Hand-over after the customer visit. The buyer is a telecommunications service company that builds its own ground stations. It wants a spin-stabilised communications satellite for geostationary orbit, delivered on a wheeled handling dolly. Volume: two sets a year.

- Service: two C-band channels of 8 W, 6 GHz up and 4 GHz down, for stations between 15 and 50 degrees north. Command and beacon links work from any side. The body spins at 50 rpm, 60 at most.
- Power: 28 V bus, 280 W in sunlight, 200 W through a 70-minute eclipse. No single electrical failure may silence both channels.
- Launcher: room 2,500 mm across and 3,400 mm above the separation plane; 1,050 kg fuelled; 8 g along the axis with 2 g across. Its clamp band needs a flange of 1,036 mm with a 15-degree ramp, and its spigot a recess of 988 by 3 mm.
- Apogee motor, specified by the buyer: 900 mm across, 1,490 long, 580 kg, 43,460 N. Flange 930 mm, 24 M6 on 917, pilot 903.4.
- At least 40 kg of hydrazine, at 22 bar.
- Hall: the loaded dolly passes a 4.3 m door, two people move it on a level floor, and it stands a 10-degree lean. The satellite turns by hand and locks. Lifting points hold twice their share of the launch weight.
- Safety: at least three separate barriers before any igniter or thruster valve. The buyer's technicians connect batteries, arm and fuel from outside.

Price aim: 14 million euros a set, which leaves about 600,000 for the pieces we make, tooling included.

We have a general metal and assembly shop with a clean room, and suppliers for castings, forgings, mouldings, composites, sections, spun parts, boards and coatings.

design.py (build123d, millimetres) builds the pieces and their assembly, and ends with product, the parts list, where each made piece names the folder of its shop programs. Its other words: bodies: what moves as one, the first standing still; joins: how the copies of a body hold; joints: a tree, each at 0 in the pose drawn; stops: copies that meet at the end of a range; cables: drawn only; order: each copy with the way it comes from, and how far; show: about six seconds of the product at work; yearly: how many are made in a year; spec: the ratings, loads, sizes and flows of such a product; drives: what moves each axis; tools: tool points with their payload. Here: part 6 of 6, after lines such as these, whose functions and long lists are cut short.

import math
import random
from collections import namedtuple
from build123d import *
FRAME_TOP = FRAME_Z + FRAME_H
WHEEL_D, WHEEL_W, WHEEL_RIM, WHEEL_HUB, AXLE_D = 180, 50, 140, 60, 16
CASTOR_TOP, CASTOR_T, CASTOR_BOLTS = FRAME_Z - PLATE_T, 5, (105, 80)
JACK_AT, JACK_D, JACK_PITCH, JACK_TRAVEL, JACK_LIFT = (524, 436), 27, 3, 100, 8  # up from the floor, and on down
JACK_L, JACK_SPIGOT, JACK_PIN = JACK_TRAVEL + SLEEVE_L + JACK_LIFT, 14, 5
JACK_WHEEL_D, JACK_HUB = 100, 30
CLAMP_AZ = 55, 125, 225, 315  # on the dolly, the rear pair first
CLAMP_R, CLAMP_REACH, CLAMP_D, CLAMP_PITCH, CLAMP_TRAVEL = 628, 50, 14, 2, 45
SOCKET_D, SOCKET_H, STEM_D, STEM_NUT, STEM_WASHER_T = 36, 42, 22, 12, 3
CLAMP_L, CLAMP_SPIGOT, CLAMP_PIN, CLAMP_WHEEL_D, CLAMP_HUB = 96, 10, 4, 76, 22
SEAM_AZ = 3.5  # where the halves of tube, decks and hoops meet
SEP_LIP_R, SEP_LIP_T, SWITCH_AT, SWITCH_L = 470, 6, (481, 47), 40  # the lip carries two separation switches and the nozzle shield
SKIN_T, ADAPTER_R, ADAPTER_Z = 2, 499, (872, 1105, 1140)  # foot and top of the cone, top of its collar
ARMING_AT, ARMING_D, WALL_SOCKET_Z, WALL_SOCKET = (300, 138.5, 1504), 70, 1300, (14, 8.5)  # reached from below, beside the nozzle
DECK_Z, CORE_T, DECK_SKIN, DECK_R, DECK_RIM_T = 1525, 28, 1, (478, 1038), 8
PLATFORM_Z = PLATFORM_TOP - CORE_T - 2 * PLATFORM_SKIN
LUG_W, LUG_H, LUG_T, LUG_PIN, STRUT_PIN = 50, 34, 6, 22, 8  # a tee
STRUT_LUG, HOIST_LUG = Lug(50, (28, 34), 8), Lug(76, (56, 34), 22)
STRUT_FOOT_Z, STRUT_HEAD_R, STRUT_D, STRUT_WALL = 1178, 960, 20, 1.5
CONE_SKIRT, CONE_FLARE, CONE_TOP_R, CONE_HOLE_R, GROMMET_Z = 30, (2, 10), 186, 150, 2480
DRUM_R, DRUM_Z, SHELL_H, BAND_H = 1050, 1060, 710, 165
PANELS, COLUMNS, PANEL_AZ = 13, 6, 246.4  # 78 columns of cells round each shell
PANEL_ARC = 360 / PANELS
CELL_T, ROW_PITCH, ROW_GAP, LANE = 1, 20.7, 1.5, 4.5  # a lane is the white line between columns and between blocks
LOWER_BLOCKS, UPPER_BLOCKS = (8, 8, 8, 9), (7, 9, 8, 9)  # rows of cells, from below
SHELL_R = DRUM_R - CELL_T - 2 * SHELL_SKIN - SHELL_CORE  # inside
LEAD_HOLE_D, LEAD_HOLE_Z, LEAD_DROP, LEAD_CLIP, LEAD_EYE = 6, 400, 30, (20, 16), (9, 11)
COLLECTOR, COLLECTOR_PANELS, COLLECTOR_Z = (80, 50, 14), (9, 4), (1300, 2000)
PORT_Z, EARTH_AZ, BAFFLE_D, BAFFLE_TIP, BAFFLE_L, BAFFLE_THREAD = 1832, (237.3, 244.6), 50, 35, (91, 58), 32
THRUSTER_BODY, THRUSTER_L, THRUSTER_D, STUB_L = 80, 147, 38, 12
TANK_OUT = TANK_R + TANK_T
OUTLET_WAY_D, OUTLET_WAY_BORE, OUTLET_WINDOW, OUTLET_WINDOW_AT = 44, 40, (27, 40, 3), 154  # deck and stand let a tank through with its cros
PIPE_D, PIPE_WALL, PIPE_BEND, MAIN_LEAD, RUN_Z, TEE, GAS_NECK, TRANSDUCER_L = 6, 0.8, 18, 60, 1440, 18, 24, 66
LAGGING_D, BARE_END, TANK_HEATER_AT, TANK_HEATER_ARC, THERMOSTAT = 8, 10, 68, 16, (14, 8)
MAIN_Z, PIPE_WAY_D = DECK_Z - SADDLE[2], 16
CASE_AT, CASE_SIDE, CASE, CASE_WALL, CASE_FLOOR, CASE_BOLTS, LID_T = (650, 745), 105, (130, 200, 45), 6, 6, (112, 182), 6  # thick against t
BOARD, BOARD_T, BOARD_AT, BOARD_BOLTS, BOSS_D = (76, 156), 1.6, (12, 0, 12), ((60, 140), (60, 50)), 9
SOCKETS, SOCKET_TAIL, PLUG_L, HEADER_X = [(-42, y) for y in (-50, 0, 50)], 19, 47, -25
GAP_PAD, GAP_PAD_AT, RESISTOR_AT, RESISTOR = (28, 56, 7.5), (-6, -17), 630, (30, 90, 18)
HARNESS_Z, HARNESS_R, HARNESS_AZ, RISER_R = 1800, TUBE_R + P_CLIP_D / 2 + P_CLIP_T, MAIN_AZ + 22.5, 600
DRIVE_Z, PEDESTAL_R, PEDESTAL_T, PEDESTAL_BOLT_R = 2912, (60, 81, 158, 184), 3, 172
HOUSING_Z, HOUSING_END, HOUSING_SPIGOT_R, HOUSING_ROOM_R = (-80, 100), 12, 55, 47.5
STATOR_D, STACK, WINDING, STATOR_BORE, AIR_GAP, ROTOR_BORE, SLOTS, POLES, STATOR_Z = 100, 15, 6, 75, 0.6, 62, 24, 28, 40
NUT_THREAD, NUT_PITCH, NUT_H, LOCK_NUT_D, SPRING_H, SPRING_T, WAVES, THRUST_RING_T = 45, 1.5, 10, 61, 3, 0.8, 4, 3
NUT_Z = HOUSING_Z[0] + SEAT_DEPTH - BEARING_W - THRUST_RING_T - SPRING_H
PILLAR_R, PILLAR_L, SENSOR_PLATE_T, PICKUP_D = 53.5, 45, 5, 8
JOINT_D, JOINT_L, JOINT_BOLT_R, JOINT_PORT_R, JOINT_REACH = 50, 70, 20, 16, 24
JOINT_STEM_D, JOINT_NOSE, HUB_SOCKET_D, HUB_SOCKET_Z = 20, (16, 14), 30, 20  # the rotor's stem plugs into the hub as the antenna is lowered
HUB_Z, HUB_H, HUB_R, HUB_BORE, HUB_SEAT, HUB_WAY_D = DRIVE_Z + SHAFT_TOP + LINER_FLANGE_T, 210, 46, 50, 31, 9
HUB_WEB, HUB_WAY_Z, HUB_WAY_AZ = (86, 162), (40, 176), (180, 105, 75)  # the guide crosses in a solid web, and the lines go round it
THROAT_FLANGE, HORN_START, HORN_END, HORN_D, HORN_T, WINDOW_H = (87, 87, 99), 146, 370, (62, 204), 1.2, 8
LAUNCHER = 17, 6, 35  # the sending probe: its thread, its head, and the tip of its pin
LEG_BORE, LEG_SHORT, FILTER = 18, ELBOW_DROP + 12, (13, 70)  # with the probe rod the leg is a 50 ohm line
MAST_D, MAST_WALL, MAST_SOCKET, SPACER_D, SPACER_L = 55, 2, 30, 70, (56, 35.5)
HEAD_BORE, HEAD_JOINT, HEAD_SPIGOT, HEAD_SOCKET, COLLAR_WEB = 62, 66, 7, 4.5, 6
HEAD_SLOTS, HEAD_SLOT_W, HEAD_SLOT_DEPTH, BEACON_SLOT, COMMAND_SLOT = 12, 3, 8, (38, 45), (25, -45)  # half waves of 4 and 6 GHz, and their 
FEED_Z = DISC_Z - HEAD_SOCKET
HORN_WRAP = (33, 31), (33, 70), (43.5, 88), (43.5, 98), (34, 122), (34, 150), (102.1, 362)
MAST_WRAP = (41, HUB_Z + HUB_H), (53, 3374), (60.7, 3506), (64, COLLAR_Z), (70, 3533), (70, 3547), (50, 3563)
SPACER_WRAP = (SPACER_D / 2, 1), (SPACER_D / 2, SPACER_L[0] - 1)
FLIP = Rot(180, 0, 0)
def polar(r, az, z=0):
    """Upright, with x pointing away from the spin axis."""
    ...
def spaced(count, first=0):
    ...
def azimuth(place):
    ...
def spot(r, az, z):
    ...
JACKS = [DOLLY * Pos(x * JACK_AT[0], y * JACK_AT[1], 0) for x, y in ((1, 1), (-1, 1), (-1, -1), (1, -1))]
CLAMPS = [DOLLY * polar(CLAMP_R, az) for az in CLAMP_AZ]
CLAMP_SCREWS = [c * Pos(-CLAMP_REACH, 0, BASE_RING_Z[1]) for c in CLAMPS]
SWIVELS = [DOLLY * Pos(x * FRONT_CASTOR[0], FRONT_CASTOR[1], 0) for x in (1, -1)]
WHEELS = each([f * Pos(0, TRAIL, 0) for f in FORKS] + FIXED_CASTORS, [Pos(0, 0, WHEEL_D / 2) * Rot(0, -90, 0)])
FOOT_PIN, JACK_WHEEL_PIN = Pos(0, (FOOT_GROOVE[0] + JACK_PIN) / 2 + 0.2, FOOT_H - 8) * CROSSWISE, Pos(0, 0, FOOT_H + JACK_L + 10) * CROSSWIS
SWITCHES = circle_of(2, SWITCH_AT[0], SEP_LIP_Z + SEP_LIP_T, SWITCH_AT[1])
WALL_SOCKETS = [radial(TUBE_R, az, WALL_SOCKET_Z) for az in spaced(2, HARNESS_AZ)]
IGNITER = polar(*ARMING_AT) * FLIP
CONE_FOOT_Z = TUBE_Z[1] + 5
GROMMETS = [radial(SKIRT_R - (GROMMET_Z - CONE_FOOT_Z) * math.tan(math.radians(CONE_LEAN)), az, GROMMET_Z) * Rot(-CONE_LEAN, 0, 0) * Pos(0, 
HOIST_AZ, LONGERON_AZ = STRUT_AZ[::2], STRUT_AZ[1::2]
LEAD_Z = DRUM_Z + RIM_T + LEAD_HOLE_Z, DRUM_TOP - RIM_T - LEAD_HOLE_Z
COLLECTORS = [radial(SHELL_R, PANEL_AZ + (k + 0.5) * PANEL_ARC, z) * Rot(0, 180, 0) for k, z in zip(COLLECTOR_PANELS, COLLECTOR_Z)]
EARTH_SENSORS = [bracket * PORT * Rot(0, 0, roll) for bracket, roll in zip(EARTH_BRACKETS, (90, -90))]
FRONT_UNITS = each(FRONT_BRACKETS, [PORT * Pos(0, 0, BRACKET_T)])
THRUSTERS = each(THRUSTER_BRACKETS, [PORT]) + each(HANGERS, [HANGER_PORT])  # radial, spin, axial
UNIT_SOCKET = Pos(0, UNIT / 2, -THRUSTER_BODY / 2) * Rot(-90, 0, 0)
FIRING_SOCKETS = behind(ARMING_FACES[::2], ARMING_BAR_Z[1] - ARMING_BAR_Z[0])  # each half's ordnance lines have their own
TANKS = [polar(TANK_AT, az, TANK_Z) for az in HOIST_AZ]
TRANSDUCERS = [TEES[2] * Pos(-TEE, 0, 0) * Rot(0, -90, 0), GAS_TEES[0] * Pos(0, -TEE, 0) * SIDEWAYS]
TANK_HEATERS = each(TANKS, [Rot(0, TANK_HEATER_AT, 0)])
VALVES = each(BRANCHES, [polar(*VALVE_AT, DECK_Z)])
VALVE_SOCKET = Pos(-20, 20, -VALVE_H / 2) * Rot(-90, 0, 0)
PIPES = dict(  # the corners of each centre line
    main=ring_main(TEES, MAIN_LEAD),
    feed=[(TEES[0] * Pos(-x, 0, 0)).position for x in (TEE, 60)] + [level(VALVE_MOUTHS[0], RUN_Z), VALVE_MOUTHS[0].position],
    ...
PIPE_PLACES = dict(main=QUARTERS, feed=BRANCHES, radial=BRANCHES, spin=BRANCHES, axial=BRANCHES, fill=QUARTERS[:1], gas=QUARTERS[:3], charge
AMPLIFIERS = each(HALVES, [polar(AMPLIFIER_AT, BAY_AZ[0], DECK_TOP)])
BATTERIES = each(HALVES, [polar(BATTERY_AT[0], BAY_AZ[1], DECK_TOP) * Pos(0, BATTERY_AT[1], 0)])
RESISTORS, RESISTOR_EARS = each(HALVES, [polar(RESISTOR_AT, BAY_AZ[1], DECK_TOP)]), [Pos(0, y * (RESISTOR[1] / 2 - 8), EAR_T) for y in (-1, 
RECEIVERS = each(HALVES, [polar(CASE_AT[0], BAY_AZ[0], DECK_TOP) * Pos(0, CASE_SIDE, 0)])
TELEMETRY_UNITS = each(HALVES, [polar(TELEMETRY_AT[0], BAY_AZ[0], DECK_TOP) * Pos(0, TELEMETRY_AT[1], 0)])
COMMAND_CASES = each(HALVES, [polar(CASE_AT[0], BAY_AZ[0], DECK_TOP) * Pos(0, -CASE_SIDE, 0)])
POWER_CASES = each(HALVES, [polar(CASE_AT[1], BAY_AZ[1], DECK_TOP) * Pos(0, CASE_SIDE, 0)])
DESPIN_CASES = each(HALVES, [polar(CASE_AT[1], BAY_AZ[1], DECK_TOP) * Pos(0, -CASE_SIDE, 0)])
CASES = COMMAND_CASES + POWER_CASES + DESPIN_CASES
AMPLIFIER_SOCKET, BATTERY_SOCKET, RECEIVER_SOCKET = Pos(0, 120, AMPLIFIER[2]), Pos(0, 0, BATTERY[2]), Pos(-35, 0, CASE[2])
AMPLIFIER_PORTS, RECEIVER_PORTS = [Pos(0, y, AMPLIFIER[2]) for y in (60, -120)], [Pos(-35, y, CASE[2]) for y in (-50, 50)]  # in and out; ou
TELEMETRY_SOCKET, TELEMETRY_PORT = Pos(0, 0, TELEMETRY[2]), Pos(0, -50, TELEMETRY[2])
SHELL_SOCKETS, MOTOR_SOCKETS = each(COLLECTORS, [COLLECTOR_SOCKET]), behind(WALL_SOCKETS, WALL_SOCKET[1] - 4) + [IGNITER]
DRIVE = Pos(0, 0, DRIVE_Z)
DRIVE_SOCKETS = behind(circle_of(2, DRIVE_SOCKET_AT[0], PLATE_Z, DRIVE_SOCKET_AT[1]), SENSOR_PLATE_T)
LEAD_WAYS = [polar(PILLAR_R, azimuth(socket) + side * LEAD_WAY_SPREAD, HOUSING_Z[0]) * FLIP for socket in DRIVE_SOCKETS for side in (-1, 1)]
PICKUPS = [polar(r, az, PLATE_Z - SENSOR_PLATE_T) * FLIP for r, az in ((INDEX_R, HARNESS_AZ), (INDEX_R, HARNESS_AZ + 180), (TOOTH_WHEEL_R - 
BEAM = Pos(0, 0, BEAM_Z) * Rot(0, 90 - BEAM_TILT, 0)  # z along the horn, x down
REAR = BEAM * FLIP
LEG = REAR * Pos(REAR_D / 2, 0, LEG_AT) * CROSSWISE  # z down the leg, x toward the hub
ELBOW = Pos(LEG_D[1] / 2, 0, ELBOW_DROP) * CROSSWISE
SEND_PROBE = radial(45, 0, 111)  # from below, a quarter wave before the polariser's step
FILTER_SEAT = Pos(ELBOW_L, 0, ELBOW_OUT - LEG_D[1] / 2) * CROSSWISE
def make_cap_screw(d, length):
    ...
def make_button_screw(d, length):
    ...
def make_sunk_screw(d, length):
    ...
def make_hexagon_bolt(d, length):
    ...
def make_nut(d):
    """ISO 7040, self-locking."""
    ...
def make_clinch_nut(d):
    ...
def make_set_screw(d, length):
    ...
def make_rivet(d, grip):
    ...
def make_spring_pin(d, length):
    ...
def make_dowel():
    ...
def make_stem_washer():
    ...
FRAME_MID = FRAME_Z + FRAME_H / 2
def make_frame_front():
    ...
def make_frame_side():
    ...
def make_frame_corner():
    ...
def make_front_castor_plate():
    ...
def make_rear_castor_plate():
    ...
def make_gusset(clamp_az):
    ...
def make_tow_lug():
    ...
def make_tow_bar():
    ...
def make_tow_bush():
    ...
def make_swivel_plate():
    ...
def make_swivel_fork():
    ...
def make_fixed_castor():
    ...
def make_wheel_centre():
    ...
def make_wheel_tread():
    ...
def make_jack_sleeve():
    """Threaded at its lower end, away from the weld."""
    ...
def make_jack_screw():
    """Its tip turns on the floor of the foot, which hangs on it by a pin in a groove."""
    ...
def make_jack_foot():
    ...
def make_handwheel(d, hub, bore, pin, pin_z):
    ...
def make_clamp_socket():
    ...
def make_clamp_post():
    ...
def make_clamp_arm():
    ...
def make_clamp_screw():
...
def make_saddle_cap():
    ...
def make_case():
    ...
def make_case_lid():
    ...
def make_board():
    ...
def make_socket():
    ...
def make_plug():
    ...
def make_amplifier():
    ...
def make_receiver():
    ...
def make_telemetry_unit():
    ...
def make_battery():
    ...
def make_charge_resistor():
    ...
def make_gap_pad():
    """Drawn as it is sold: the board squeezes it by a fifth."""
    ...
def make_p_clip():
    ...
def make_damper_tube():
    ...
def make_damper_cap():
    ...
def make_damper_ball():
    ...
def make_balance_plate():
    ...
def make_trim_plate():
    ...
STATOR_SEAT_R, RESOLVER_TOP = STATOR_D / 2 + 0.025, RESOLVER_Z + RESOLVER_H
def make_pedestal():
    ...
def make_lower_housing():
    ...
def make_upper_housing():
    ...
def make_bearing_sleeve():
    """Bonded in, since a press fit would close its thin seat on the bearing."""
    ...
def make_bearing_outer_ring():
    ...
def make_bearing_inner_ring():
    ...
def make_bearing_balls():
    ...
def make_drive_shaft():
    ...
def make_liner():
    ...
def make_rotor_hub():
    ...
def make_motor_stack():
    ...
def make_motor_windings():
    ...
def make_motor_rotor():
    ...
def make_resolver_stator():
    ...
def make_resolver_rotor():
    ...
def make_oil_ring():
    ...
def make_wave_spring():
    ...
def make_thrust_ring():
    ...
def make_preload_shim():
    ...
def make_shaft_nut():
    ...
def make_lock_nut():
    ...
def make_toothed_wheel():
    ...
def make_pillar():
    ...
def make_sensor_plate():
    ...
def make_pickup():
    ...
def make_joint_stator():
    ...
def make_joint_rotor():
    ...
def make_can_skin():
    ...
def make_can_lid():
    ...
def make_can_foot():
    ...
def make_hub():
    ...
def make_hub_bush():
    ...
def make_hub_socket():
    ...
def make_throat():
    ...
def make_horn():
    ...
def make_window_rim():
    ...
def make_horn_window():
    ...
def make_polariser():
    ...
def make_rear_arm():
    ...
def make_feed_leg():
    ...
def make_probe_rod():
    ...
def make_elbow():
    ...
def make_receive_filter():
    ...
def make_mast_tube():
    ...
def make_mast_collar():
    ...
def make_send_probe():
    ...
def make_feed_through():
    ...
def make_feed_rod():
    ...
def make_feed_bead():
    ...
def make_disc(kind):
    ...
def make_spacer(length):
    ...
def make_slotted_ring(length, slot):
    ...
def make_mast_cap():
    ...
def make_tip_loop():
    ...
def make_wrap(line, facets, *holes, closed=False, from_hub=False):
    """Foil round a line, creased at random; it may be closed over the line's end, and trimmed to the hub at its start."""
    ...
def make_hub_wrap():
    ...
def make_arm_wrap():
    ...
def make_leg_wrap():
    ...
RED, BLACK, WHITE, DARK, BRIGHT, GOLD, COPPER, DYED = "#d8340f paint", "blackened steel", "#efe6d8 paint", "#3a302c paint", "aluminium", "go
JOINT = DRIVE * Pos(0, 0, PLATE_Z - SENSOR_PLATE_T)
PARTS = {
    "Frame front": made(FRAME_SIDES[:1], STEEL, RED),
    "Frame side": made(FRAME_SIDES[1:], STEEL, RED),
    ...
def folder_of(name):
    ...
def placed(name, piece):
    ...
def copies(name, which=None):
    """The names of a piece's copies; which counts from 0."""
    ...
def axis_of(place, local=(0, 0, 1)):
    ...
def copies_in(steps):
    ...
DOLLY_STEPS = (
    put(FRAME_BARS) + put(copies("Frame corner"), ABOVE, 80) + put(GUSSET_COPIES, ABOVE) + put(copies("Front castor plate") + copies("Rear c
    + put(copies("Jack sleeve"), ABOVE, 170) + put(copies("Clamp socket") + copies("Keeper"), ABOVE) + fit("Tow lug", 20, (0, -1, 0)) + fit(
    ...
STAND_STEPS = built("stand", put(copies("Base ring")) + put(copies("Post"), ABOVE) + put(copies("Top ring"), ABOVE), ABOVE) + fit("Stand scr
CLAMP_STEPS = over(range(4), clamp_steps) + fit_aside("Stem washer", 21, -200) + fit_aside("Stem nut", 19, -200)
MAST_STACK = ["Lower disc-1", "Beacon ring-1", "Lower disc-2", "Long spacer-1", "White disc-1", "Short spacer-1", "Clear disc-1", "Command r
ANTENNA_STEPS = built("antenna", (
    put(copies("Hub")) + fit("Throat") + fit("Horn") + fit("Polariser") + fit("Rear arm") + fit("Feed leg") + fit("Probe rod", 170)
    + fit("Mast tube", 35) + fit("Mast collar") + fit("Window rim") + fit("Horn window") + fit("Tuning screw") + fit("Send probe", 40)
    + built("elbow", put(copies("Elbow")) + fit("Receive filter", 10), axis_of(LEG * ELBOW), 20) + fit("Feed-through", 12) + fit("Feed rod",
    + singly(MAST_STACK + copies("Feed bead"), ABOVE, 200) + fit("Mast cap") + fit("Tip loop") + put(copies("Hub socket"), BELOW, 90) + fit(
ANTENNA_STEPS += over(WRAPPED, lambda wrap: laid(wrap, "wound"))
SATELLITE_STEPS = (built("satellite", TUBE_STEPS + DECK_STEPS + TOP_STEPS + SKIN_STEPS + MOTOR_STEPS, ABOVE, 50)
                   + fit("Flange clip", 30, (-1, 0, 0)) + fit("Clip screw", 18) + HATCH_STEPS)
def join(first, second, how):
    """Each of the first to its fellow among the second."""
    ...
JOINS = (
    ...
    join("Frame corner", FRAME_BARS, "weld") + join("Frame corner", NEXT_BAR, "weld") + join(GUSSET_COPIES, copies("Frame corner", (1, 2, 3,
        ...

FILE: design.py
    + join("Bearing sleeve", ["Upper housing-1", "Lower housing-1"], "glue") + join("Oil ring", ["Upper housing-1", "Lower housing-1"], "glue")
    + join("Bearing outer ring", "Bearing sleeve", "press") + join(["Bearing inner ring-1"], "Drive shaft", "press")
    + join("Motor stack", "Upper housing", "glue") + join("Resolver stator", "Lower housing", "glue")
    + join("Motor rotor", "Rotor hub", "glue") + join("Resolver rotor", "Rotor hub", "glue")
    + join("Can skin", "Can foot", "glue")
    + join(["Throat-1", "Polariser-1", "Mast tube-1"], "Hub", "weld") + join("Horn", "Throat", "weld") + join("Rear arm", "Polariser", "weld") + join("Feed leg", "Rear arm", "weld")
    + join("Window rim", "Horn", "glue") + join("Horn window", "Window rim", "glue")
    # The feed's pieces are bonded with silver-filled epoxy, which conducts
    + join("Probe rod", "Feed leg", "glue") + join(["Mast collar-1"] + MAST_STACK[1::2] + ["Mast cap-1"], ["Mast tube-1", "Mast collar-1"] + MAST_STACK[1::2], "glue") + join("Tip loop", "Mast cap", "glue"))


# ======== Bodies and joints

def named(k, *names):
    return [copy for name in names for copy in copies(name, k)]


DESPUN = copies_in(ANTENNA_STEPS) + named(None, "Drive shaft", "Bearing inner ring", "Rotor hub", "Motor rotor", "Rotor set screw", "Resolver rotor", "Thrust ring", "Wave spring", "Preload shim", "Shaft nut",
                                          "Toothed wheel", "Lock nut", "Liner", "Liner screw", "Dowel", "Joint rotor", "Joint set screw")
# The balls of the despin bearings go with the outer rings
BODIES = {"dolly": copies("Frame front"), "drum": [copy for copy in copies("Turntable inner ring") + copies_in(STAND_STEPS + SATELLITE_STEPS) if copy not in DESPUN], "antenna": DESPUN}
for n in range(4):
    BODIES[f"wheel {n + 1}"] = named(n, "Wheel centre", "Wheel tread")
    BODIES[f"jack {n + 1}"] = named(n, "Jack screw", "Jack handwheel", "Jack pin")
    BODIES[f"foot {n + 1}"] = named(n, "Jack foot", "Foot pin")
    BODIES[f"clamp {n + 1}"] = named(n, "Clamp post", "Clamp arm", "Stem washer", "Stem nut")
    BODIES[f"clamp screw {n + 1}"] = named(n, "Clamp screw", "Clamp handwheel", "Clamp pin")
for n in range(2):
    BODIES[f"fork {n + 1}"] = named(n, "Swivel fork", "Axle", "Axle nut")

CLAMP_TURNS, JACK_TURNS, LIFT_TURNS = 360 * CLAMP_TRAVEL / CLAMP_PITCH, 360 * JACK_TRAVEL / JACK_PITCH, -360 * JACK_LIFT / JACK_PITCH
UNSCREWED = {f"clamp screw {n + 1}": CLAMP_TURNS for n in range(4)}
SWUNG_OUT = {f"clamp {n + 1}": 180 for n in range(4)}


def joint(name, kind, on, moves, place, **more):
    return dict(name=name, type=kind, on=on, moves=moves, at=tuple(place.position), axis=tuple(axis_of(place)), **more)


# In orbit the satellite spins freely, trimmed by its thrusters; here the turntable carries the spin, and a hand turns it
JOINTS = (
    [joint("spin", "hinge", "dolly", "drum", Pos(0, 0, FRAME_TOP + 13), holds_by=["Clamp screw-1", "Base ring-1"], after=UNSCREWED | SWUNG_OUT),
     joint("despin", "hinge", "drum", "antenna", DRIVE)]
    + [joint(f"swivel {n + 1}", "hinge", "dolly", f"fork {n + 1}", SWIVELS[n] * Pos(0, 0, CASTOR_TOP - CASTOR_T)) for n in range(2)]
    + [joint(f"wheel {n + 1}", "hinge", f"fork {n + 1}" if n < 2 else "dolly", f"wheel {n + 1}", WHEELS[n]) for n in range(4)]
    + [joint(f"jack {n + 1}", "screw", "dolly", f"jack {n + 1}", JACKS[n] * Pos(0, 0, FRAME_MID), pitch=JACK_PITCH, range=[LIFT_TURNS, JACK_TURNS]) for n in range(4)]
    + [joint(f"foot {n + 1}", "hinge", f"jack {n + 1}", f"foot {n + 1}", JACKS[n] * Pos(0, 0, FOOT_PIN.position.Z)) for n in range(4)]
    + [joint(f"clamp {n + 1}", "hinge", "dolly", f"clamp {n + 1}", CLAMPS[n] * Pos(0, 0, FRAME_TOP), after={f"clamp screw {n + 1}": CLAMP_TURNS}) for n in range(4)]
    + [joint(f"clamp screw {n + 1}", "screw", f"clamp {n + 1}", f"clamp screw {n + 1}", CLAMP_SCREWS[n], pitch=CLAMP_PITCH, range=[0, CLAMP_TURNS]) for n in range(4)])
STOPS = ([{"joint": f"jack {n + 1}", "at": JACK_TURNS, "between": named(n, "Jack foot", "Jack sleeve")} for n in range(4)]
         + [{"joint": f"jack {n + 1}", "at": LIFT_TURNS, "between": named(n, "Jack handwheel", "Jack sleeve")} for n in range(4)]
         + [{"joint": f"clamp screw {n + 1}", "at": CLAMP_TURNS, "between": named(n, "Clamp screw", "Clamp arm")} for n in range(4)]
         + [{"joint": f"clamp screw {n + 1}", "at": 0, "between": named(n, "Clamp screw") + ["Base ring-1"]} for n in range(4)])



def cable(d, corners, finish="white plastic", body="drum", bend=5):
    """Straight between its corners, which are rounded to so many diameters."""
    points = [Vector(p) for p in corners]
    ways = [(b - a).normalized() for a, b in zip(points, points[1:])]
    through = [(points[0], ways[0])]
    for before, at, after, into, out in zip(points, points[1:], points[2:], ways, ways[1:]):
        turn = math.radians(into.get_angle(out))
        if turn < 0.3:
            through.append((at, (into + out).normalized()))
        else:
            setback = min(max(bend * d * math.tan(turn / 2), 2 * d), 0.49 * (at - before).length, 0.49 * (after - at).length)
            through += [(at - into * setback, into), (at + out * setback, out)]
    through.append((points[-1], ways[-1]))
    return {"d": d, "finish": finish, "through": [[body, [round(v, 2) for v in p], [round(v, 4) for v in way]] for p, way in through]}


def leaving(place, length=0, lead=40):
    return [(place * Pos(0, 0, length)).position, (place * Pos(0, 0, length + lead)).position]


def round_to(r, start, end, z, step):
    """Points along the shorter arc between two azimuths."""
    turn = (end - start + 180) % 360 - 180
    steps = max(round(abs(turn) / step), 1)
    return [spot(r, start + turn * k / steps, z) for k in range(steps + 1)]


TAPS = [az for az in spaced(16, SEAM_AZ) if az not in HOIST_AZ]  # where a branch may leave the harness: between its clips, and clear of the tanks
LANES = [(7.5 * math.cos(math.radians(az)), 7.5 * math.sin(math.radians(az))) for az in spaced(9)]  # side by side in a clip


def nearest(azimuths, az):
    return min(azimuths, key=lambda other: abs((other - az + 180) % 360 - 180))


def from_plug(socket, length=4 + PLUG_L):
    """A branch from a socket's plug to the harness, and the azimuth at which it joins."""
    start = leaving(socket, length)
    if socket.position.Z < DECK_Z:
        az = nearest(spaced(4, HARNESS_AZ), azimuth(socket))
        return start + [spot(RISER_R, az, max(min(start[1].Z, RUN_Z) - 40, STRUT_FOOT_Z)), spot(RISER_R, az, HARNESS_Z)], az
    az = nearest(TAPS, azimuth(socket))
    if start[1].Z < HARNESS_Z:
        start[1].Z = HARNESS_Z
    return start, az


def from_wall(half):
    az = HARNESS_AZ + 180 * half
    return [leaving(WALL_SOCKETS[half], WALL_SOCKET[0] + PLUG_L)[0], spot(RISER_R, az, WALL_SOCKET_Z), spot(RISER_R, az, HARNESS_Z)], az


def from_pipe_heater(kind, k):
    """Its lead leaves the underside of a level run."""
    run, part = dict(main=(1, 0.27), feed=(1, 0.7), radial=(1, 0.5), spin=(1, 0.5), axial=(1, 0.3), fill=(4, 0.35), gas=(1, 0.2), charge=(1, 0.4))[kind]
    start, end = PIPES[kind][run:run + 2]
    return from_plug(PIPE_PLACES[kind][k] * Pos(start + (end - start) * part) * FLIP, LAGGING_D / 2)


def from_tank_heater(k):
    az = HOIST_AZ[k] + 22.5
    return leaving(TANK_HEATERS[k], TANK_OUT + 0.3 + THERMOSTAT[1], 18) + [(TANKS[k] * Pos(*p)).position for p in ((150, 100, 75), (40, 190, 60))] + [spot(RISER_R + 60, az, HARNESS_Z)], az


def from_port(port):
    start = leaving(port, 10)
    return [start[0], Vector(start[1].X, start[1].Y, HARNESS_Z)], nearest(TAPS, azimuth(port))


def from_above(half, inside):
    """A branch from inside the support cone, out through a grommet and down the tube."""
    az = HARNESS_AZ + 180 * half
    return inside + leaving(GROMMETS[half], -45, 90) + [spot(HARNESS_R + 25, az, z) for z in (CONE_FOOT_Z + 20, HARNESS_Z + 40)], az


def loom(d, first, second, lane, finish="white plastic"):
    (out, az), (back, far) = first, second
    dr, dz = LANES[lane % len(LANES)]
    inward = lambda last, at: [spot(RISER_R, at, HARNESS_Z)] if math.hypot(last.X, last.Y) > RISER_R + 80 else []
    ring = inward(out[-1], az) + round_to(HARNESS_R + dr, az, far, HARNESS_Z + dz, 11.25) + inward(back[-1], far) if az != far else []
    return cable(d, out + ring + back[::-1], finish)


def case_socket(case, k):
    return case * Pos(*SOCKETS[k], CASE[2] + LID_T)


def in_cone(half):
    return [spot(CONE_HOLE_R - 25, HARNESS_AZ + 180 * half, PLATFORM_Z + 20), spot(CONE_HOLE_R - 5, HARNESS_AZ + 180 * half, GROMMET_Z + 40)]


def in_drive(half, k, end_z):
    """From a socket up a hole in the housing's wall, to the motor's or the resolver's windings."""
    az, turn_z = azimuth(LEAD_WAYS[2 * half + k]), RESOLVER_TOP + 10
    corners_ = [(PILLAR_R, NUT_Z - NUT_H - 4), (PILLAR_R, HOUSING_Z[0]), (PILLAR_R - 0.3, turn_z), (43, turn_z + 6), (43, end_z)]
    return cable(3, [(DRIVE * DRIVE_SOCKETS[half] * Pos(0, 0, -SOCKET_TAIL)).position] + [spot(r, az, DRIVE_Z + z) for r, z in corners_], bend=3)


def to_underside(half, place, length):
    return from_above(half, leaving(place, length, 50) + in_cone(half))


def array_lead(k):
    """From a blanket through its panel, and round the shell in its clips to the collector."""
    upper, az = k // PANELS, PANEL_AZ + (k + 0.5) * PANEL_ARC
    dr, dz = (0.45 * v for v in LANES[k % PANELS % len(LANES)])
    r, hole, way = SHELL_R - LEAD_EYE[0] + dr, LEAD_Z[upper], azimuth(COLLECTORS[upper])
    arc = round_to(r, az, way, hole - LEAD_DROP + dz, PANEL_ARC / 4) if k % PANELS != COLLECTOR_PANELS[upper] else []
    return cable(2.5, [spot(DRUM_R - CELL_T, az, hole), spot(SHELL_R - LEAD_CLIP[1] - 2, az, hole)] + arc + [spot(r, way, COLLECTOR_Z[upper] + COLLECTOR[1] / 2)], "red plastic", bend=3)


def in_tube(half):
    """From a wall socket to the motor's safe-and-arm device, and to a separation switch."""
    az, plug = HARNESS_AZ + 180 * half, leaving(MOTOR_SOCKETS[half], 4 + PLUG_L)
    to_motor = round_to(ARMING_AT[0], az, ARMING_AT[1], WALL_SOCKET_Z + 60, 22.5)[1:-1] + leaving(IGNITER, 4 + PLUG_L, 70)[::-1]
    return [cable(4, plug + to_motor), cable(3, plug + [spot(455, az, ADAPTER_Z[2]), spot(455, az, ADAPTER_Z[1])] + leaving(SWITCHES[half], SWITCH_L)[::-1])]


def half_looms(half):
    command, power, despin = ([from_plug(case_socket(cases[half], k)) for k in range(3)] for cases in (COMMAND_CASES, POWER_CASES, DESPIN_CASES))
    amplifier, receiver = from_plug(AMPLIFIERS[half] * AMPLIFIER_SOCKET), from_plug(RECEIVERS[half] * RECEIVER_SOCKET)
    telemetry, umbilical = from_plug(TELEMETRY_UNITS[half] * TELEMETRY_SOCKET), from_plug(FRONT_UNITS[1] * FLIP)
    enable, arming = from_plug(FRONT_UNITS[2] * FLIP), from_plug(FRONT_UNITS[2] * FIRING_SOCKETS[half])
    valves = [from_plug(thruster * UNIT_SOCKET) for thruster in THRUSTERS[half::2]] + [from_plug(VALVES[half] * VALVE_SOCKET)]
    heaters = ([from_pipe_heater(kind, k) for kind, places in PIPE_PLACES.items() for k in range(half, len(places), 2)] + [from_tank_heater(k) for k in (half, half + 2)])
    return ([(6, power[0], from_plug(SHELL_SOCKETS[half])), (5, power[0], umbilical)]
            + [(6, power[1], from_plug(BATTERIES[half] * BATTERY_SOCKET)), (3, power[1], from_plug(RESISTORS[half], RESISTOR[2])), (3, power[1], enable)]
            + [(4, power[2], load) for load in (despin[0], command[0], amplifier, receiver, telemetry)]
            + [(3, telemetry, socket) for socket in command] + [(3, telemetry, despin[0]), (3, despin[0], command[0]), (3, despin[1], to_underside(half, DRIVE * PICKUPS[2], 8))]
            + [(3, command[1], valve) for valve in valves] + [(2, command[1], heater) for heater in heaters]
            + [(4, command[2], arming), (4, arming, from_wall(half)), (3, command[2], from_wall(half)), (3, command[0], from_plug(TRANSDUCERS[half], TRANSDUCER_L))]
            + [(3, despin[1], from_plug(EARTH_SENSORS[half] * UNIT_SOCKET)), (3, despin[1], from_plug(FRONT_UNITS[0] * FLIP)), (3, despin[1], to_underside(half, DRIVE * PICKUPS[half], 8))]
            + [(5, despin[2], to_underside(half, DRIVE * DRIVE_SOCKETS[half], 4 + PLUG_L))])


def coaxial_lines(half):
    """The joint's channels send, receive and serve the mast. A hybrid in its stator joins both halves to each."""
    ports = [JOINT * polar(JOINT_PORT_R, HARNESS_AZ + 180 * half + turn, -JOINT_L) * FLIP for turn in (-60, 0, 60)]
    feed, output = (from_port(AMPLIFIERS[half] * port) for port in AMPLIFIER_PORTS)
    converted, aerial = (from_port(RECEIVERS[half] * port) for port in RECEIVER_PORTS)
    ends = output, aerial, from_port(TELEMETRY_UNITS[half] * TELEMETRY_PORT)
    return [(5, converted, feed)] + [(5, end, to_underside(half, port, 10)) for end, port in zip(ends, ports)]


def despun_line(k, rest):
    """From the hub's socket, out through its wall."""
    return cable(5, [spot(HUB_SOCKET_D / 2 + 6, HUB_WAY_AZ[k], LOWER_WAY)] + rest, GOLD, "antenna", 3.4)


def round_hub(k):
    return [spot(HUB_R + 24, HUB_WAY_AZ[k], z) for z in (LOWER_WAY, UPPER_WAY)]


LOOMS = half_looms(0) + half_looms(1)
LOWER_WAY, UPPER_WAY = (HUB_Z + z for z in HUB_WAY_Z)
ALONG_ARM = [(-70, 0, UPPER_WAY), (-145, 0, 3209), (-225, 0, 3187), (-260, 0, 3197), (-294, 0, 3207), (-356, 0, 3200), (-348, 24, 3160), (-305, 42, 3122)]
CABLES = (
    [loom(*run, lane) for lane, run in enumerate(LOOMS)] + [loom(*run, lane, COPPER) for lane, run in enumerate(coaxial_lines(0) + coaxial_lines(1))]
    + [array_lead(k) for k in range(2 * PANELS)] + in_tube(0) + in_tube(1)
    + [in_drive(half, k, z) for half in (0, 1) for k, z in enumerate((STATOR_Z - STACK - WINDING, RESOLVER_TOP))]
    + [cable(3, [(case * Pos(*p)).position for p in ((x, y, CASE[2] + LID_T - SOCKET_TAIL), (x, y, BOARD_AT[2] + 6), (HEADER_X, y, BOARD_AT[2] + 6))]) for case in CASES for x, y in SOCKETS]
    + [despun_line(0, round_hub(0)[:1] + leaving(REAR * SEND_PROBE, LAUNCHER[1], 26)[::-1]),
       despun_line(1, round_hub(1) + ALONG_ARM + leaving(LEG * ELBOW * FILTER_SEAT * Pos(0, 0, FILTER[1] - 6) * Rot(90, 0, 0), FILTER[0] / 2)[::-1]),
       despun_line(2, round_hub(2) + [(0, 0, UPPER_WAY), (0, 0, FEED_Z - COLLAR_WEB - 4)])])

if __name__ == "__main__":
    assembly = Compound(children=[
        *placed("Frame front", make_frame_front()),  # Frame front
        *placed("Frame side", make_frame_side()),  # Frame side
        *placed("Frame corner", make_frame_corner()),  # Frame corner
        *placed("Front castor plate", make_front_castor_plate()),  # Front castor plate
        *placed("Rear castor plate", make_rear_castor_plate()),  # Rear castor plate
        *placed("Rear gusset", make_gusset(CLAMP_AZ[0])),  # Rear gusset
        *placed("Front gusset", make_gusset(CLAMP_AZ[2])),  # Front gusset
        *placed("Keeper", make_keeper()),  # Keeper
        *placed("Tow lug", make_tow_lug()),  # Tow lug
        *placed("Tow bar", make_tow_bar()),  # Tow bar
        *placed("Tow bush", make_tow_bush()),  # Tow bush
        *placed("Tow bolt", make_hexagon_bolt(8, 70)),  # Tow bolt
        *placed("Tow nut", make_nut(8)),  # Tow nut
        *placed("Swivel plate", make_swivel_plate()),  # Swivel plate
        *placed("Swivel fork", make_swivel_fork()),  # Swivel fork
        *placed("Fixed castor", make_fixed_castor()),  # Fixed castor
        *placed("Castor screw", make_hexagon_bolt(10, 16)),  # Castor screw
        *placed("Wheel centre", make_wheel_centre()),  # Wheel centre
        *placed("Wheel tread", make_wheel_tread()),  # Wheel tread
        *placed("Axle", make_hexagon_bolt(AXLE_D, 95)),  # Axle
        *placed("Axle nut", make_nut(AXLE_D)),  # Axle nut
        *placed("Jack sleeve", make_jack_sleeve()),  # Jack sleeve
        *placed("Jack screw", make_jack_screw()),  # Jack screw
        *placed("Jack foot", make_jack_foot()),  # Jack foot
        *placed("Foot pin", make_spring_pin(JACK_PIN, 26)),  # Foot pin
        *placed("Jack handwheel", make_handwheel(JACK_WHEEL_D, JACK_HUB, JACK_SPIGOT, JACK_PIN, 10)),  # Jack handwheel
        *placed("Jack pin", make_spring_pin(JACK_PIN, 28)),  # Jack pin
        *placed("Turntable outer ring", make_turntable_outer_ring()),  # Turntable outer ring
        *placed("Turntable inner ring", make_turntable_inner_ring()),  # Turntable inner ring
        *placed("Turntable screw", make_cap_screw(8, 20)),  # Turntable screw
        *placed("Base ring", make_base_ring()),  # Base ring
        *placed("Post", make_post()),  # Post
        *placed("Top ring", make_top_ring()),  # Top ring
        *placed("Stand screw", make_hexagon_bolt(8, 40)),  # Stand screw
        *placed("Clamp socket", make_clamp_socket()),  # Clamp socket
        *placed("Clamp post", make_clamp_post()),  # Clamp post
        *placed("Clamp arm", make_clamp_arm()),  # Clamp arm
        *placed("Clamp screw", make_clamp_screw()),  # Clamp screw
        *placed("Clamp handwheel", make_handwheel(CLAMP_WHEEL_D, CLAMP_HUB, CLAMP_SPIGOT, CLAMP_PIN, 7)),  # Clamp handwheel
        *placed("Clamp pin", make_spring_pin(CLAMP_PIN, 20)),  # Clamp pin
        *placed("Stem washer", make_stem_washer()),  # Stem washer
        *placed("Stem nut", make_nut(STEM_NUT)),  # Stem nut
        *placed("Flange clip", make_flange_clip()),  # Flange clip
        *placed("Clip screw", make_sunk_screw(6, 16)),  # Clip screw
        *placed("Separation ring", make_separation_ring()),  # Separation ring
        *placed("Separation switch", make_separation_switch()),  # Separation switch
        *placed("Adapter cone", make_adapter_cone()),  # Adapter cone
        *placed("Doubler", make_doubler()),  # Doubler
        *placed("Adapter rivet", make_rivet(3, 7.8)),  # Adapter rivet
        *placed("Stringer", make_stringer()),  # Stringer
        *placed("Tube half", make_tube_half()),  # Tube half
        *placed("Collar rivet", make_rivet(6, 7.9)),  # Collar rivet
        *placed("Strut ring", make_strut_ring()),  # Strut ring
        *placed("Tube ring", make_tube_ring()),  # Tube ring
        *placed("Deck ring rivet", make_rivet(6, 5)),  # Deck ring rivet
        *placed("Motor ring", make_motor_ring()),  # Motor ring
        *placed("Motor ring rivet", make_rivet(6, 6.8)),  # Motor ring rivet
        *placed("Tube rib", make_tube_rib()),  # Tube rib
        *placed("Support cone", make_support_cone()),  # Support cone
        *placed("Cone rivet", make_rivet(5, 4.8)),  # Cone rivet
        *placed("Cone ring", make_cone_ring()),  # Cone ring
        *placed("Foot shim", make_liquid_shim("foot")),  # Foot shim
        *placed("Collar shim", make_liquid_shim("collar")),  # Collar shim
        *placed("Ring shim", make_liquid_shim("ring")),  # Ring shim
        *placed("Skirt shim", make_liquid_shim("skirt")),  # Skirt shim
        *placed("Wall socket", make_wall_socket()),  # Wall socket
        *placed("Wall nut", make_wall_nut()),  # Wall nut
        *placed("Grommet", make_grommet()),  # Grommet
        *placed("Harness clip", make_p_clip()),  # Harness clip
        *placed("Harness rivet", make_rivet(5, 3.6)),  # Harness rivet
        *placed("Apogee motor", make_apogee_motor()),  # Apogee motor
        *placed("Motor screw", make_cap_screw(6, 20)),  # Motor screw
        *placed("Motor plug", make_plug()),  # Motor plug
        *placed("Case blanket", make_motor_blanket(True)),  # Case blanket
        *placed("Dome blanket", make_motor_blanket(False)),  # Dome blanket
        *placed("Nozzle shield", make_nozzle_shield()),  # Nozzle shield
        *placed("Nozzle shield screw", make_button_screw(3, 6)),  # Nozzle shield screw
        *placed("Deck skin A", make_deck_skin(0)),  # Deck skin A
        *placed("Deck skin B", make_deck_skin(1)),  # Deck skin B
        *placed("Deck core A", make_deck_core(0)),  # Deck core A
        *placed("Deck core B", make_deck_core(1)),  # Deck core B
        *placed("Deck rim A", make_deck_rim(0)),  # Deck rim A
        *placed("Deck rim B", make_deck_rim(1)),  # Deck rim B
        *placed("Deck insert", make_insert(5)),  # Deck insert
        *placed("Deck sleeve", make_insert(5.5)),  # Deck sleeve
        *placed("Deck bush", make_deck_bush()),  # Deck bush
        *placed("Outlet bush", make_pipe_bush(OUTLET_WAY_BORE, OUTLET_WAY_D)),  # Outlet bush
        *placed("Riser bush", make_pipe_bush(LAGGING_D, PIPE_WAY_D)),  # Riser bush
        *placed("Deck screw", make_cap_screw(5, 12)),  # Deck screw
        *placed("Strut lug", make_lug(STRUT_LUG)),  # Strut lug
        *placed("Hoist lug", make_lug(HOIST_LUG)),  # Hoist lug
        *placed("Lug rivet", make_rivet(5, 13.5)),  # Lug rivet
        *placed("Lug screw", make_cap_screw(5, 16)),  # Lug screw
        *placed("Through screw", make_cap_screw(5, 50)),  # Through screw
        *placed("Strut", make_strut()),  # Strut
        *placed("Strut end", make_strut_end()),  # Strut end
        *placed("Strut bolt", make_cap_screw(STRUT_PIN, 25)),  # Strut bolt
        *placed("Strut nut", make_nut(STRUT_PIN)),  # Strut nut
        *placed("Hoist post", make_hoist_post()),  # Hoist post
        *placed("Foot block", make_foot_block()),  # Foot block
        *placed("Hoist block", make_hoist_block()),  # Hoist block
        *placed("Post bolt", make_cap_screw(8, 60)),  # Post bolt
        *placed("Post nut", make_nut(8)),  # Post nut
        *placed("Post rivet", make_rivet(5, 22)),  # Post rivet
        *placed("Longeron", make_longeron()),  # Longeron
        *placed("Cleat", make_cleat()),  # Cleat
        *placed("Cleat rivet", make_rivet(5, 8)),  # Cleat rivet
        *placed("Cleat screw", make_cap_screw(5, 16)),  # Cleat screw
        *placed("Lower band ring", make_band_ring(False)),  # Lower band ring
        *placed("Upper band ring", make_band_ring(True)),  # Upper band ring
        *placed("Band ring rivet", make_rivet(5, 9)),  # Band ring rivet
        *placed("Platform skin", make_platform_skin()),  # Platform skin
        *placed("Platform core", make_platform_core()),  # Platform core
        *placed("Platform insert", make_insert(5)),  # Platform insert
        *placed("Platform sleeve", make_insert(5.5)),  # Platform sleeve
        *placed("Platform screw", make_cap_screw(5, 35)),  # Platform screw
        *placed("Forward blanket", make_forward_blanket()),  # Forward blanket
        *placed("Inner skin", make_inner_skin()),  # Inner skin
        *placed("Shell core", make_shell_core()),  # Shell core
        *placed("Seam bar", make_seam_bar()),  # Seam bar
        *placed("Outer skin", make_outer_skin()),  # Outer skin
        *placed("Lower cell blanket", make_cell_blanket(LOWER_BLOCKS, True)),  # Lower cell blanket
        *placed("Upper cell blanket", make_cell_blanket(UPPER_BLOCKS, False)),  # Upper cell blanket
        *placed("Lead bush", make_lead_bush()),  # Lead bush
        *placed("Lead clip", make_lead_clip()),  # Lead clip
        *placed("Collector", make_collector()),  # Collector
        *placed("Shell plug", make_plug()),  # Shell plug
        *placed("Aft rim", make_aft_rim()),  # Aft rim
        *placed("End rim", make_end_rim()),  # End rim
        *placed("Waist rim", make_waist_rim()),  # Waist rim
        *placed("Rim screw", make_button_screw(5, 16)),  # Rim screw
        *placed("Earth strap", make_earth_strap()),  # Earth strap
        *placed("Shell bush", make_shell_bush()),  # Shell bush
        *placed("Bush screw", make_button_screw(5, 20)),  # Bush screw
        *placed("Aft shield A", make_aft_shield(0)),  # Aft shield A
        *placed("Aft shield B", make_aft_shield(1)),  # Aft shield B
        *placed("Shield rib", make_shield_rib()),  # Shield rib
        *placed("Shield screw", make_button_screw(3, 5)),  # Shield screw
        *placed("Spin-up panel", make_band_sheet("spin_up")),  # Spin-up panel
        *placed("Plain band panel", make_band_sheet("plain")),  # Plain band panel
        *placed("Spin-down panel", make_band_sheet("spin_down")),  # Spin-down panel
        *placed("Purge panel", make_band_sheet("purge")),  # Purge panel
        *placed("Earth sensor panel", make_band_sheet("earth")),  # Earth sensor panel
        *placed("Umbilical panel", make_band_sheet("umbilical")),  # Umbilical panel
        *placed("Hatch panel", make_band_sheet("hatch")),  # Hatch panel
        *placed("Band screw", make_button_screw(3, 5)),  # Band screw
        *placed("Hatch cover", make_band_sheet("hatch_cover")),  # Hatch cover
        *placed("Hatch frame", make_band_sheet("hatch_frame")),  # Hatch frame
        *placed("Hatch screw", make_button_screw(3, 8)),  # Hatch screw
        *placed("Umbilical seat", make_band_sheet("umbilical_seat")),  # Umbilical seat
        *placed("Band strap", make_band_sheet("band_strap")),  # Band strap
        *placed("Seam strap", make_band_sheet("seam_strap")),  # Seam strap
        *placed("Band rivet", make_rivet(3, 2)),  # Band rivet
        *placed("Umbilical cover", make_umbilical_cover()),  # Umbilical cover
        *placed("Sun mask", make_band_sheet("sun_mask")),  # Sun mask
        *placed("Purge cap", make_purge_cap()),  # Purge cap
        *placed("Hoist fitting", make_hoist_fitting()),  # Hoist fitting
        *placed("Hoist screw", make_cap_screw(5, 30)),  # Hoist screw
        *placed("Long baffle", make_baffle(BAFFLE_L[0])),  # Long baffle
        *placed("Short baffle", make_baffle(BAFFLE_L[1])),  # Short baffle
        *placed("Rim bracket", make_rim_bracket()),  # Rim bracket
        *placed("Thruster hanger", make_thruster_hanger()),  # Thruster hanger
        *placed("Bracket base", make_bracket_base()),  # Bracket base
        *placed("Thruster plate", make_thruster_plate()),  # Thruster plate
        *placed("Bracket screw", make_cap_screw(5, 16)),  # Bracket screw
        *placed("Earth sensor", make_earth_sensor()),  # Earth sensor
        *placed("Sun sensor", make_sun_sensor()),  # Sun sensor
        *placed("Service socket", make_service_socket()),  # Service socket
        *placed("Arming panel", make_arming_panel()),  # Arming panel
        *placed("Battery plug", make_arming_plug()),  # Battery plug
        *placed("Safe plug", make_arming_plug()),  # Safe plug
        *placed("Arming plug", make_arming_plug()),  # Arming plug
        *placed("Fill valve", make_fill_valve()),  # Fill valve
        *placed("Thruster", make_thruster()),  # Thruster
        *placed("Unit screw", make_cap_screw(4, 12)),  # Unit screw
        *placed("Tank half", make_tank_half()),  # Tank half
        *placed("Tank cone", make_tank_cone()),  # Tank cone
        *placed("Girth ring", make_girth_ring()),  # Girth ring
        *placed("Tank outlet", make_tank_outlet()),  # Tank outlet
        *placed("Gas tee", make_gas_tee()),  # Gas tee
        *placed("Tank heater", make_tank_heater()),  # Tank heater
        *placed("Tank stand", make_tank_stand()),  # Tank stand
        *placed("Tank stand screw", make_cap_screw(5, 12)),  # Tank stand screw
        *placed("Tank screw", make_cap_screw(6, 16)),  # Tank screw
        *placed("Tank nut", make_nut(6)),  # Tank nut
        *placed("Pipe cross", make_pipe_cross()),  # Pipe cross
        *placed("Pressure transducer", make_pressure_transducer()),  # Pressure transducer
        *placed("Latch valve", make_latch_valve()),  # Latch valve
        *placed("Valve screw", make_cap_screw(5, 16)),  # Valve screw
        *placed("Main pipe", make_pipe(PIPES["main"])),  # Main pipe
        *placed("Feed pipe", make_pipe(PIPES["feed"])),  # Feed pipe
        *placed("Radial pipe", make_pipe(PIPES["radial"])),  # Radial pipe
        *placed("Spin pipe", make_pipe(PIPES["spin"])),  # Spin pipe
        *placed("Axial pipe", make_pipe(PIPES["axial"])),  # Axial pipe
        *placed("Fill pipe", make_pipe(PIPES["fill"])),  # Fill pipe
        *placed("Gas pipe", make_pipe(PIPES["gas"])),  # Gas pipe
        *placed("Charge pipe", make_pipe(PIPES["charge"])),  # Charge pipe
        *placed("Main heater", make_pipe_heater(PIPES["main"])),  # Main heater
        *placed("Feed heater", make_pipe_heater(PIPES["feed"])),  # Feed heater
        *placed("Radial heater", make_pipe_heater(PIPES["radial"])),  # Radial heater
        *placed("Spin heater", make_pipe_heater(PIPES["spin"])),  # Spin heater
        *placed("Axial heater", make_pipe_heater(PIPES["axial"])),  # Axial heater
        *placed("Fill heater", make_pipe_heater(PIPES["fill"])),  # Fill heater
        *placed("Gas heater", make_pipe_heater(PIPES["gas"])),  # Gas heater
        *placed("Charge heater", make_pipe_heater(PIPES["charge"])),  # Charge heater
        *placed("Saddle", make_saddle()),  # Saddle
        *placed("Saddle cap", make_saddle_cap()),  # Saddle cap
        *placed("Saddle screw", make_cap_screw(5, 45)),  # Saddle screw
        *placed("Saddle nut", make_nut(5)),  # Saddle nut
        *placed("Amplifier", make_amplifier()),  # Amplifier
        *placed("Receiver", make_receiver()),  # Receiver
        *placed("Telemetry unit", make_telemetry_unit()),  # Telemetry unit
        *placed("Battery", make_battery()),  # Battery
        *placed("Charge resistor", make_charge_resistor()),  # Charge resistor
        *placed("Ear screw", make_cap_screw(5, 16)),  # Ear screw
        *placed("Case", make_case()),  # Case
        *placed("Command board", make_board()),  # Command board
        *placed("Power board", make_board()),  # Power board
        *placed("Despin board", make_board()),  # Despin board
        *placed("Gap pad", make_gap_pad()),  # Gap pad
        *placed("Board screw", make_cap_screw(3, 8)),  # Board screw
        *placed("Case lid", make_case_lid()),  # Case lid
        *placed("Socket", make_socket()),  # Socket
        *placed("Case screw", make_cap_screw(5, 65)),  # Case screw
        *placed("Plug", make_plug()),  # Plug
        *placed("Damper tube", make_damper_tube()),  # Damper tube
        *placed("Damper cap", make_damper_cap()),  # Damper cap
        *placed("Damper clip", make_p_clip()),  # Damper clip
        *placed("Damper ball", make_damper_ball()),  # Damper ball
        *placed("Damper rivet", make_rivet(5, 3.6)),  # Damper rivet
        *placed("Balance plate", make_balance_plate()),  # Balance plate
        *placed("Balance screw", make_cap_screw(5, 25)),  # Balance screw
        *placed("Trim plate", make_trim_plate()),  # Trim plate
        *placed("Trim screw", make_button_screw(5, 12)),  # Trim screw
        *placed("Trim nut", make_clinch_nut(5)),  # Trim nut
        *placed("Pedestal", make_pedestal()),  # Pedestal
        *placed("Pedestal bolt", make_cap_screw(5, 16)),  # Pedestal bolt
        *placed("Pedestal nut", make_clinch_nut(5)),  # Pedestal nut
        *placed("Lower housing", make_lower_housing()),  # Lower housing
        *placed("Upper housing", make_upper_housing()),  # Upper housing
        *placed("Housing screw", make_cap_screw(5, 12)),  # Housing screw
        *placed("Drive bolt", make_cap_screw(5, 20)),  # Drive bolt
        *placed("Drive nut", make_clinch_nut(5)),  # Drive nut
        *placed("Bearing sleeve", make_bearing_sleeve()),  # Bearing sleeve
        *placed("Oil ring", make_oil_ring()),  # Oil ring
        *placed("Bearing outer ring", make_bearing_outer_ring()),  # Bearing outer ring
        *placed("Bearing balls", make_bearing_balls()),  # Bearing balls
        *placed("Bearing inner ring", make_bearing_inner_ring()),  # Bearing inner ring
        *placed("Motor stack", make_motor_stack()),  # Motor stack
        *placed("Motor windings", make_motor_windings()),  # Motor windings
        *placed("Motor rotor", make_motor_rotor()),  # Motor rotor
        *placed("Rotor hub", make_rotor_hub()),  # Rotor hub
        *placed("Rotor set screw", make_set_screw(4, 8)),  # Rotor set screw
        *placed("Purge screw", make_button_screw(6, 8)),  # Purge screw
        *placed("Resolver stator", make_resolver_stator()),  # Resolver stator
        *placed("Resolver rotor", make_resolver_rotor()),  # Resolver rotor
        *placed("Drive shaft", make_drive_shaft()),  # Drive shaft
        *placed("Thrust ring", make_thrust_ring()),  # Thrust ring
        *placed("Wave spring", make_wave_spring()),  # Wave spring
        *placed("Preload shim", make_preload_shim()),  # Preload shim
        *placed("Shaft nut", make_shaft_nut()),  # Shaft nut
        *placed("Lock nut", make_lock_nut()),  # Lock nut
        *placed("Toothed wheel", make_toothed_wheel()),  # Toothed wheel
        *placed("Liner", make_liner()),  # Liner
        *placed("Liner screw", make_cap_screw(4, 16)),  # Liner screw
        *placed("Dowel", make_dowel()),  # Dowel
        *placed("Pillar", make_pillar()),  # Pillar
        *placed("Sensor plate", make_sensor_plate()),  # Sensor plate
        *placed("Plate screw", make_cap_screw(4, 12)),  # Plate screw
        *placed("Pickup", make_pickup()),  # Pickup
        *placed("Drive socket", make_socket()),  # Drive socket
        *placed("Drive plug", make_plug()),  # Drive plug
        *placed("Joint stator", make_joint_stator()),  # Joint stator
        *placed("Joint rotor", make_joint_rotor()),  # Joint rotor
        *placed("Joint set screw", make_set_screw(3, 4)),  # Joint set screw
        *placed("Can foot", make_can_foot()),  # Can foot
        *placed("Can skin", make_can_skin()),  # Can skin
        *placed("Can lid", make_can_lid()),  # Can lid
        *placed("Can bolt", make_cap_screw(4, 8)),  # Can bolt
        *placed("Lid rivet", make_rivet(3, 1.7)),  # Lid rivet
        *placed("Hub", make_hub()),  # Hub
        *placed("Hub bush", make_hub_bush()),  # Hub bush
        *placed("Hub socket", make_hub_socket()),  # Hub socket
        *placed("Antenna screw", make_cap_screw(5, 16)),  # Antenna screw
        *placed("Throat", make_throat()),  # Throat
        *placed("Horn", make_horn()),  # Horn
        *placed("Window rim", make_window_rim()),  # Window rim
        *placed("Horn window", make_horn_window()),  # Horn window
        *placed("Polariser", make_polariser()),  # Polariser
        *placed("Tuning screw", make_set_screw(4, 16)),  # Tuning screw
        *placed("Send probe", make_send_probe()),  # Send probe
        *placed("Rear arm", make_rear_arm()),  # Rear arm
        *placed("Feed leg", make_feed_leg()),  # Feed leg
        *placed("Probe rod", make_probe_rod()),  # Probe rod
        *placed("Elbow", make_elbow()),  # Elbow
        *placed("Receive filter", make_receive_filter()),  # Receive filter
        *placed("Mast tube", make_mast_tube()),  # Mast tube
        *placed("Mast collar", make_mast_collar()),  # Mast collar
        *placed("Feed-through", make_feed_through()),  # Feed-through
        *placed("Feed rod", make_feed_rod()),  # Feed rod
        *placed("Feed bead", make_feed_bead()),  # Feed bead
        *placed("Lower disc", make_disc("lower")),  # Lower disc
        *placed("White disc", make_disc("white")),  # White disc
        *placed("Clear disc", make_disc("clear")),  # Clear disc
        *placed("Top disc", make_disc("top")),  # Top disc
        *placed("Beacon ring", make_slotted_ring(SPACER_L[0], BEACON_SLOT)),  # Beacon ring
        *placed("Long spacer", make_spacer(SPACER_L[0])),  # Long spacer
        *placed("Short spacer", make_spacer(SPACER_L[1])),  # Short spacer
        *placed("Command ring", make_slotted_ring(SPACER_L[1], COMMAND_SLOT)),  # Command ring
        *placed("Mast cap", make_mast_cap()),  # Mast cap
        *placed("Tip loop", make_tip_loop()),  # Tip loop
        *placed("Hub wrap", make_hub_wrap()),  # Hub wrap
        *placed("Horn wrap", make_wrap(HORN_WRAP, 21, from_hub=True)),  # Horn wrap
        *placed("Arm wrap", make_arm_wrap()),  # Arm wrap
        *placed("Leg wrap", make_leg_wrap()),  # Leg wrap
        *placed("Mast wrap", make_wrap(MAST_WRAP, 18)),  # Mast wrap
        *placed("Spacer wrap", make_wrap(SPACER_WRAP, 14)),  # Spacer wrap
    ])

product = {
    "name": "Dong Fang Hong 2 communications satellite on its handling dolly",
    "yearly": 2,
    "pieces": {name: part.data if "bought" in part.data else dict(folder=folder_of(name), **part.data) for name, part in PARTS.items()},
    "bodies": BODIES,
    "joins": JOINS,
    "joints": JOINTS,
    "stops": STOPS,
    "drives": [{"joint": "despin", "by": ["Motor stack-1", "Motor rotor-1"], "rated": 0.3, "peak": 0.5, "speed": 360, "brake": False}],
    "tools": [{"on": "Horn-1", "at": tuple((BEAM * Pos(0, 0, HORN_END)).position), "payload_kg": 0}],  # the horn carries only its beam
    # Rails: the two halves share only the earth and two sensors, and a short takes one of them at most. Command and despin boards make their own 12 V and 3.3 V, a power board its 5 V reference.
    # Bus of each half, 28 V 5.7 A (30.8 V at most): a shell's 13 cell blankets, 32 V 5.7 A, through its collector and the blocking diodes and shunt of a power board.
    #   On the ground the umbilical feeds it at 31 V through a diode and a fuse of 7 A, and can switch the battery off.
    #   A battery of 24 V 15 Ah, fused at 15 A, carries it through an eclipse; its switch closes only while the battery plug is in and the bus is over 20 V.
    #   It charges through 3.3 ohm up to 28.6 V, then trickles 0.26 A through 8 ohm; its thermostat or a command stops both.
    # Branches, each fused on the power board, by its third socket: telemetry unit (0.6 A) 2 A, despin board 4 A, command board 7 A, payload 3 A.
    # Payload rail, 28 V: an amplifier of 1.2 A and a receiver of 0.4 A. The power board sheds it under 22.2 V, or on the command board's word.
    # Live rail, 28 V: a command board's bus, through the arming plug and a switch that latches once the separation switch has closed. With the safe plug in, as drawn, it is dead.
    #   Three thrusters of 0.5 A and the two coils of a latch valve, 1 A, by the second socket: a high-side switch that the telemetry unit's decoder works, and the controller's low-side switches.
    #   Safe-and-arm device, by the third socket, the arming plug and a wall socket: the decoder's second high-side switch turns its rotor, and the controller's low-side switch fires it.
    # Heaters of pipes, tanks, valves and thrusters, 1 A a half, each with its thermostat: a fused line of the command boards, by their second sockets.
    # Despin motor, 2.3 A peak: a winding for the bridge of each despin board; resolver: a channel for its 1 kHz driver and two biased inputs; both by its third socket and a socket under the drive.
    # Three pickups, two Earth sensors and the Sun sensor: inputs of the despin boards, by their second sockets. Each sends a spin pulse to its command board, which times the thrusters by it.
    #   The Sun sensor and the speed pickup, 17 mA, serve both halves: each board feeds them on a pin of their own, through a fuse of 0.25 A and a diode.
    # Telemetry units pass commands to the boards' first sockets, and take attitude, pressure, voltage and arming state back.
    # Two pressure transducers: the command boards, by their first sockets. Coaxial lines cross the despin joint in the rotary joint, and earth the antenna.
    # A satellite has no brake, fan or stop button: without battery plug and umbilical it is dead in the hall.
    "cables": CABLES,
    "order": DOLLY_STEPS + STAND_STEPS + CLAMP_STEPS + SATELLITE_STEPS,
    "show": [{"move": UNSCREWED, "seconds": 1}, {"move": SWUNG_OUT, "seconds": 0.7},
             {"move": {"despin": 360}, "seconds": 2},
             {"move": {"spin": 720, "despin": -360}, "seconds": 2.4, "steady": True}],
    "spec": {"size": [None, None, 3826], "volts": 28, "watts": 280,
             "grams": 1075000,  # 910 kg at launch, less 45 of hydrazine, and an estimated 210 for the dolly
             "loads": [{"in": "Tank half-1", "bar": 22}, {"on": "Apogee motor-1", "newtons": 43460, "way": [0, 0, 1]},
                       {"on": "Hoist fitting-1", "newtons": 4500, "way": [0, 0, 1]}],  # twice its quarter of the launch weight
             "flows": [{"of": "hydrazine", "bar": 22, "in": tuple(TANKS[0].position), "out": tuple((THRUSTERS[0] * Pos(0, 0, THRUSTER_L - 5)).position), "bore": 2}]},
}
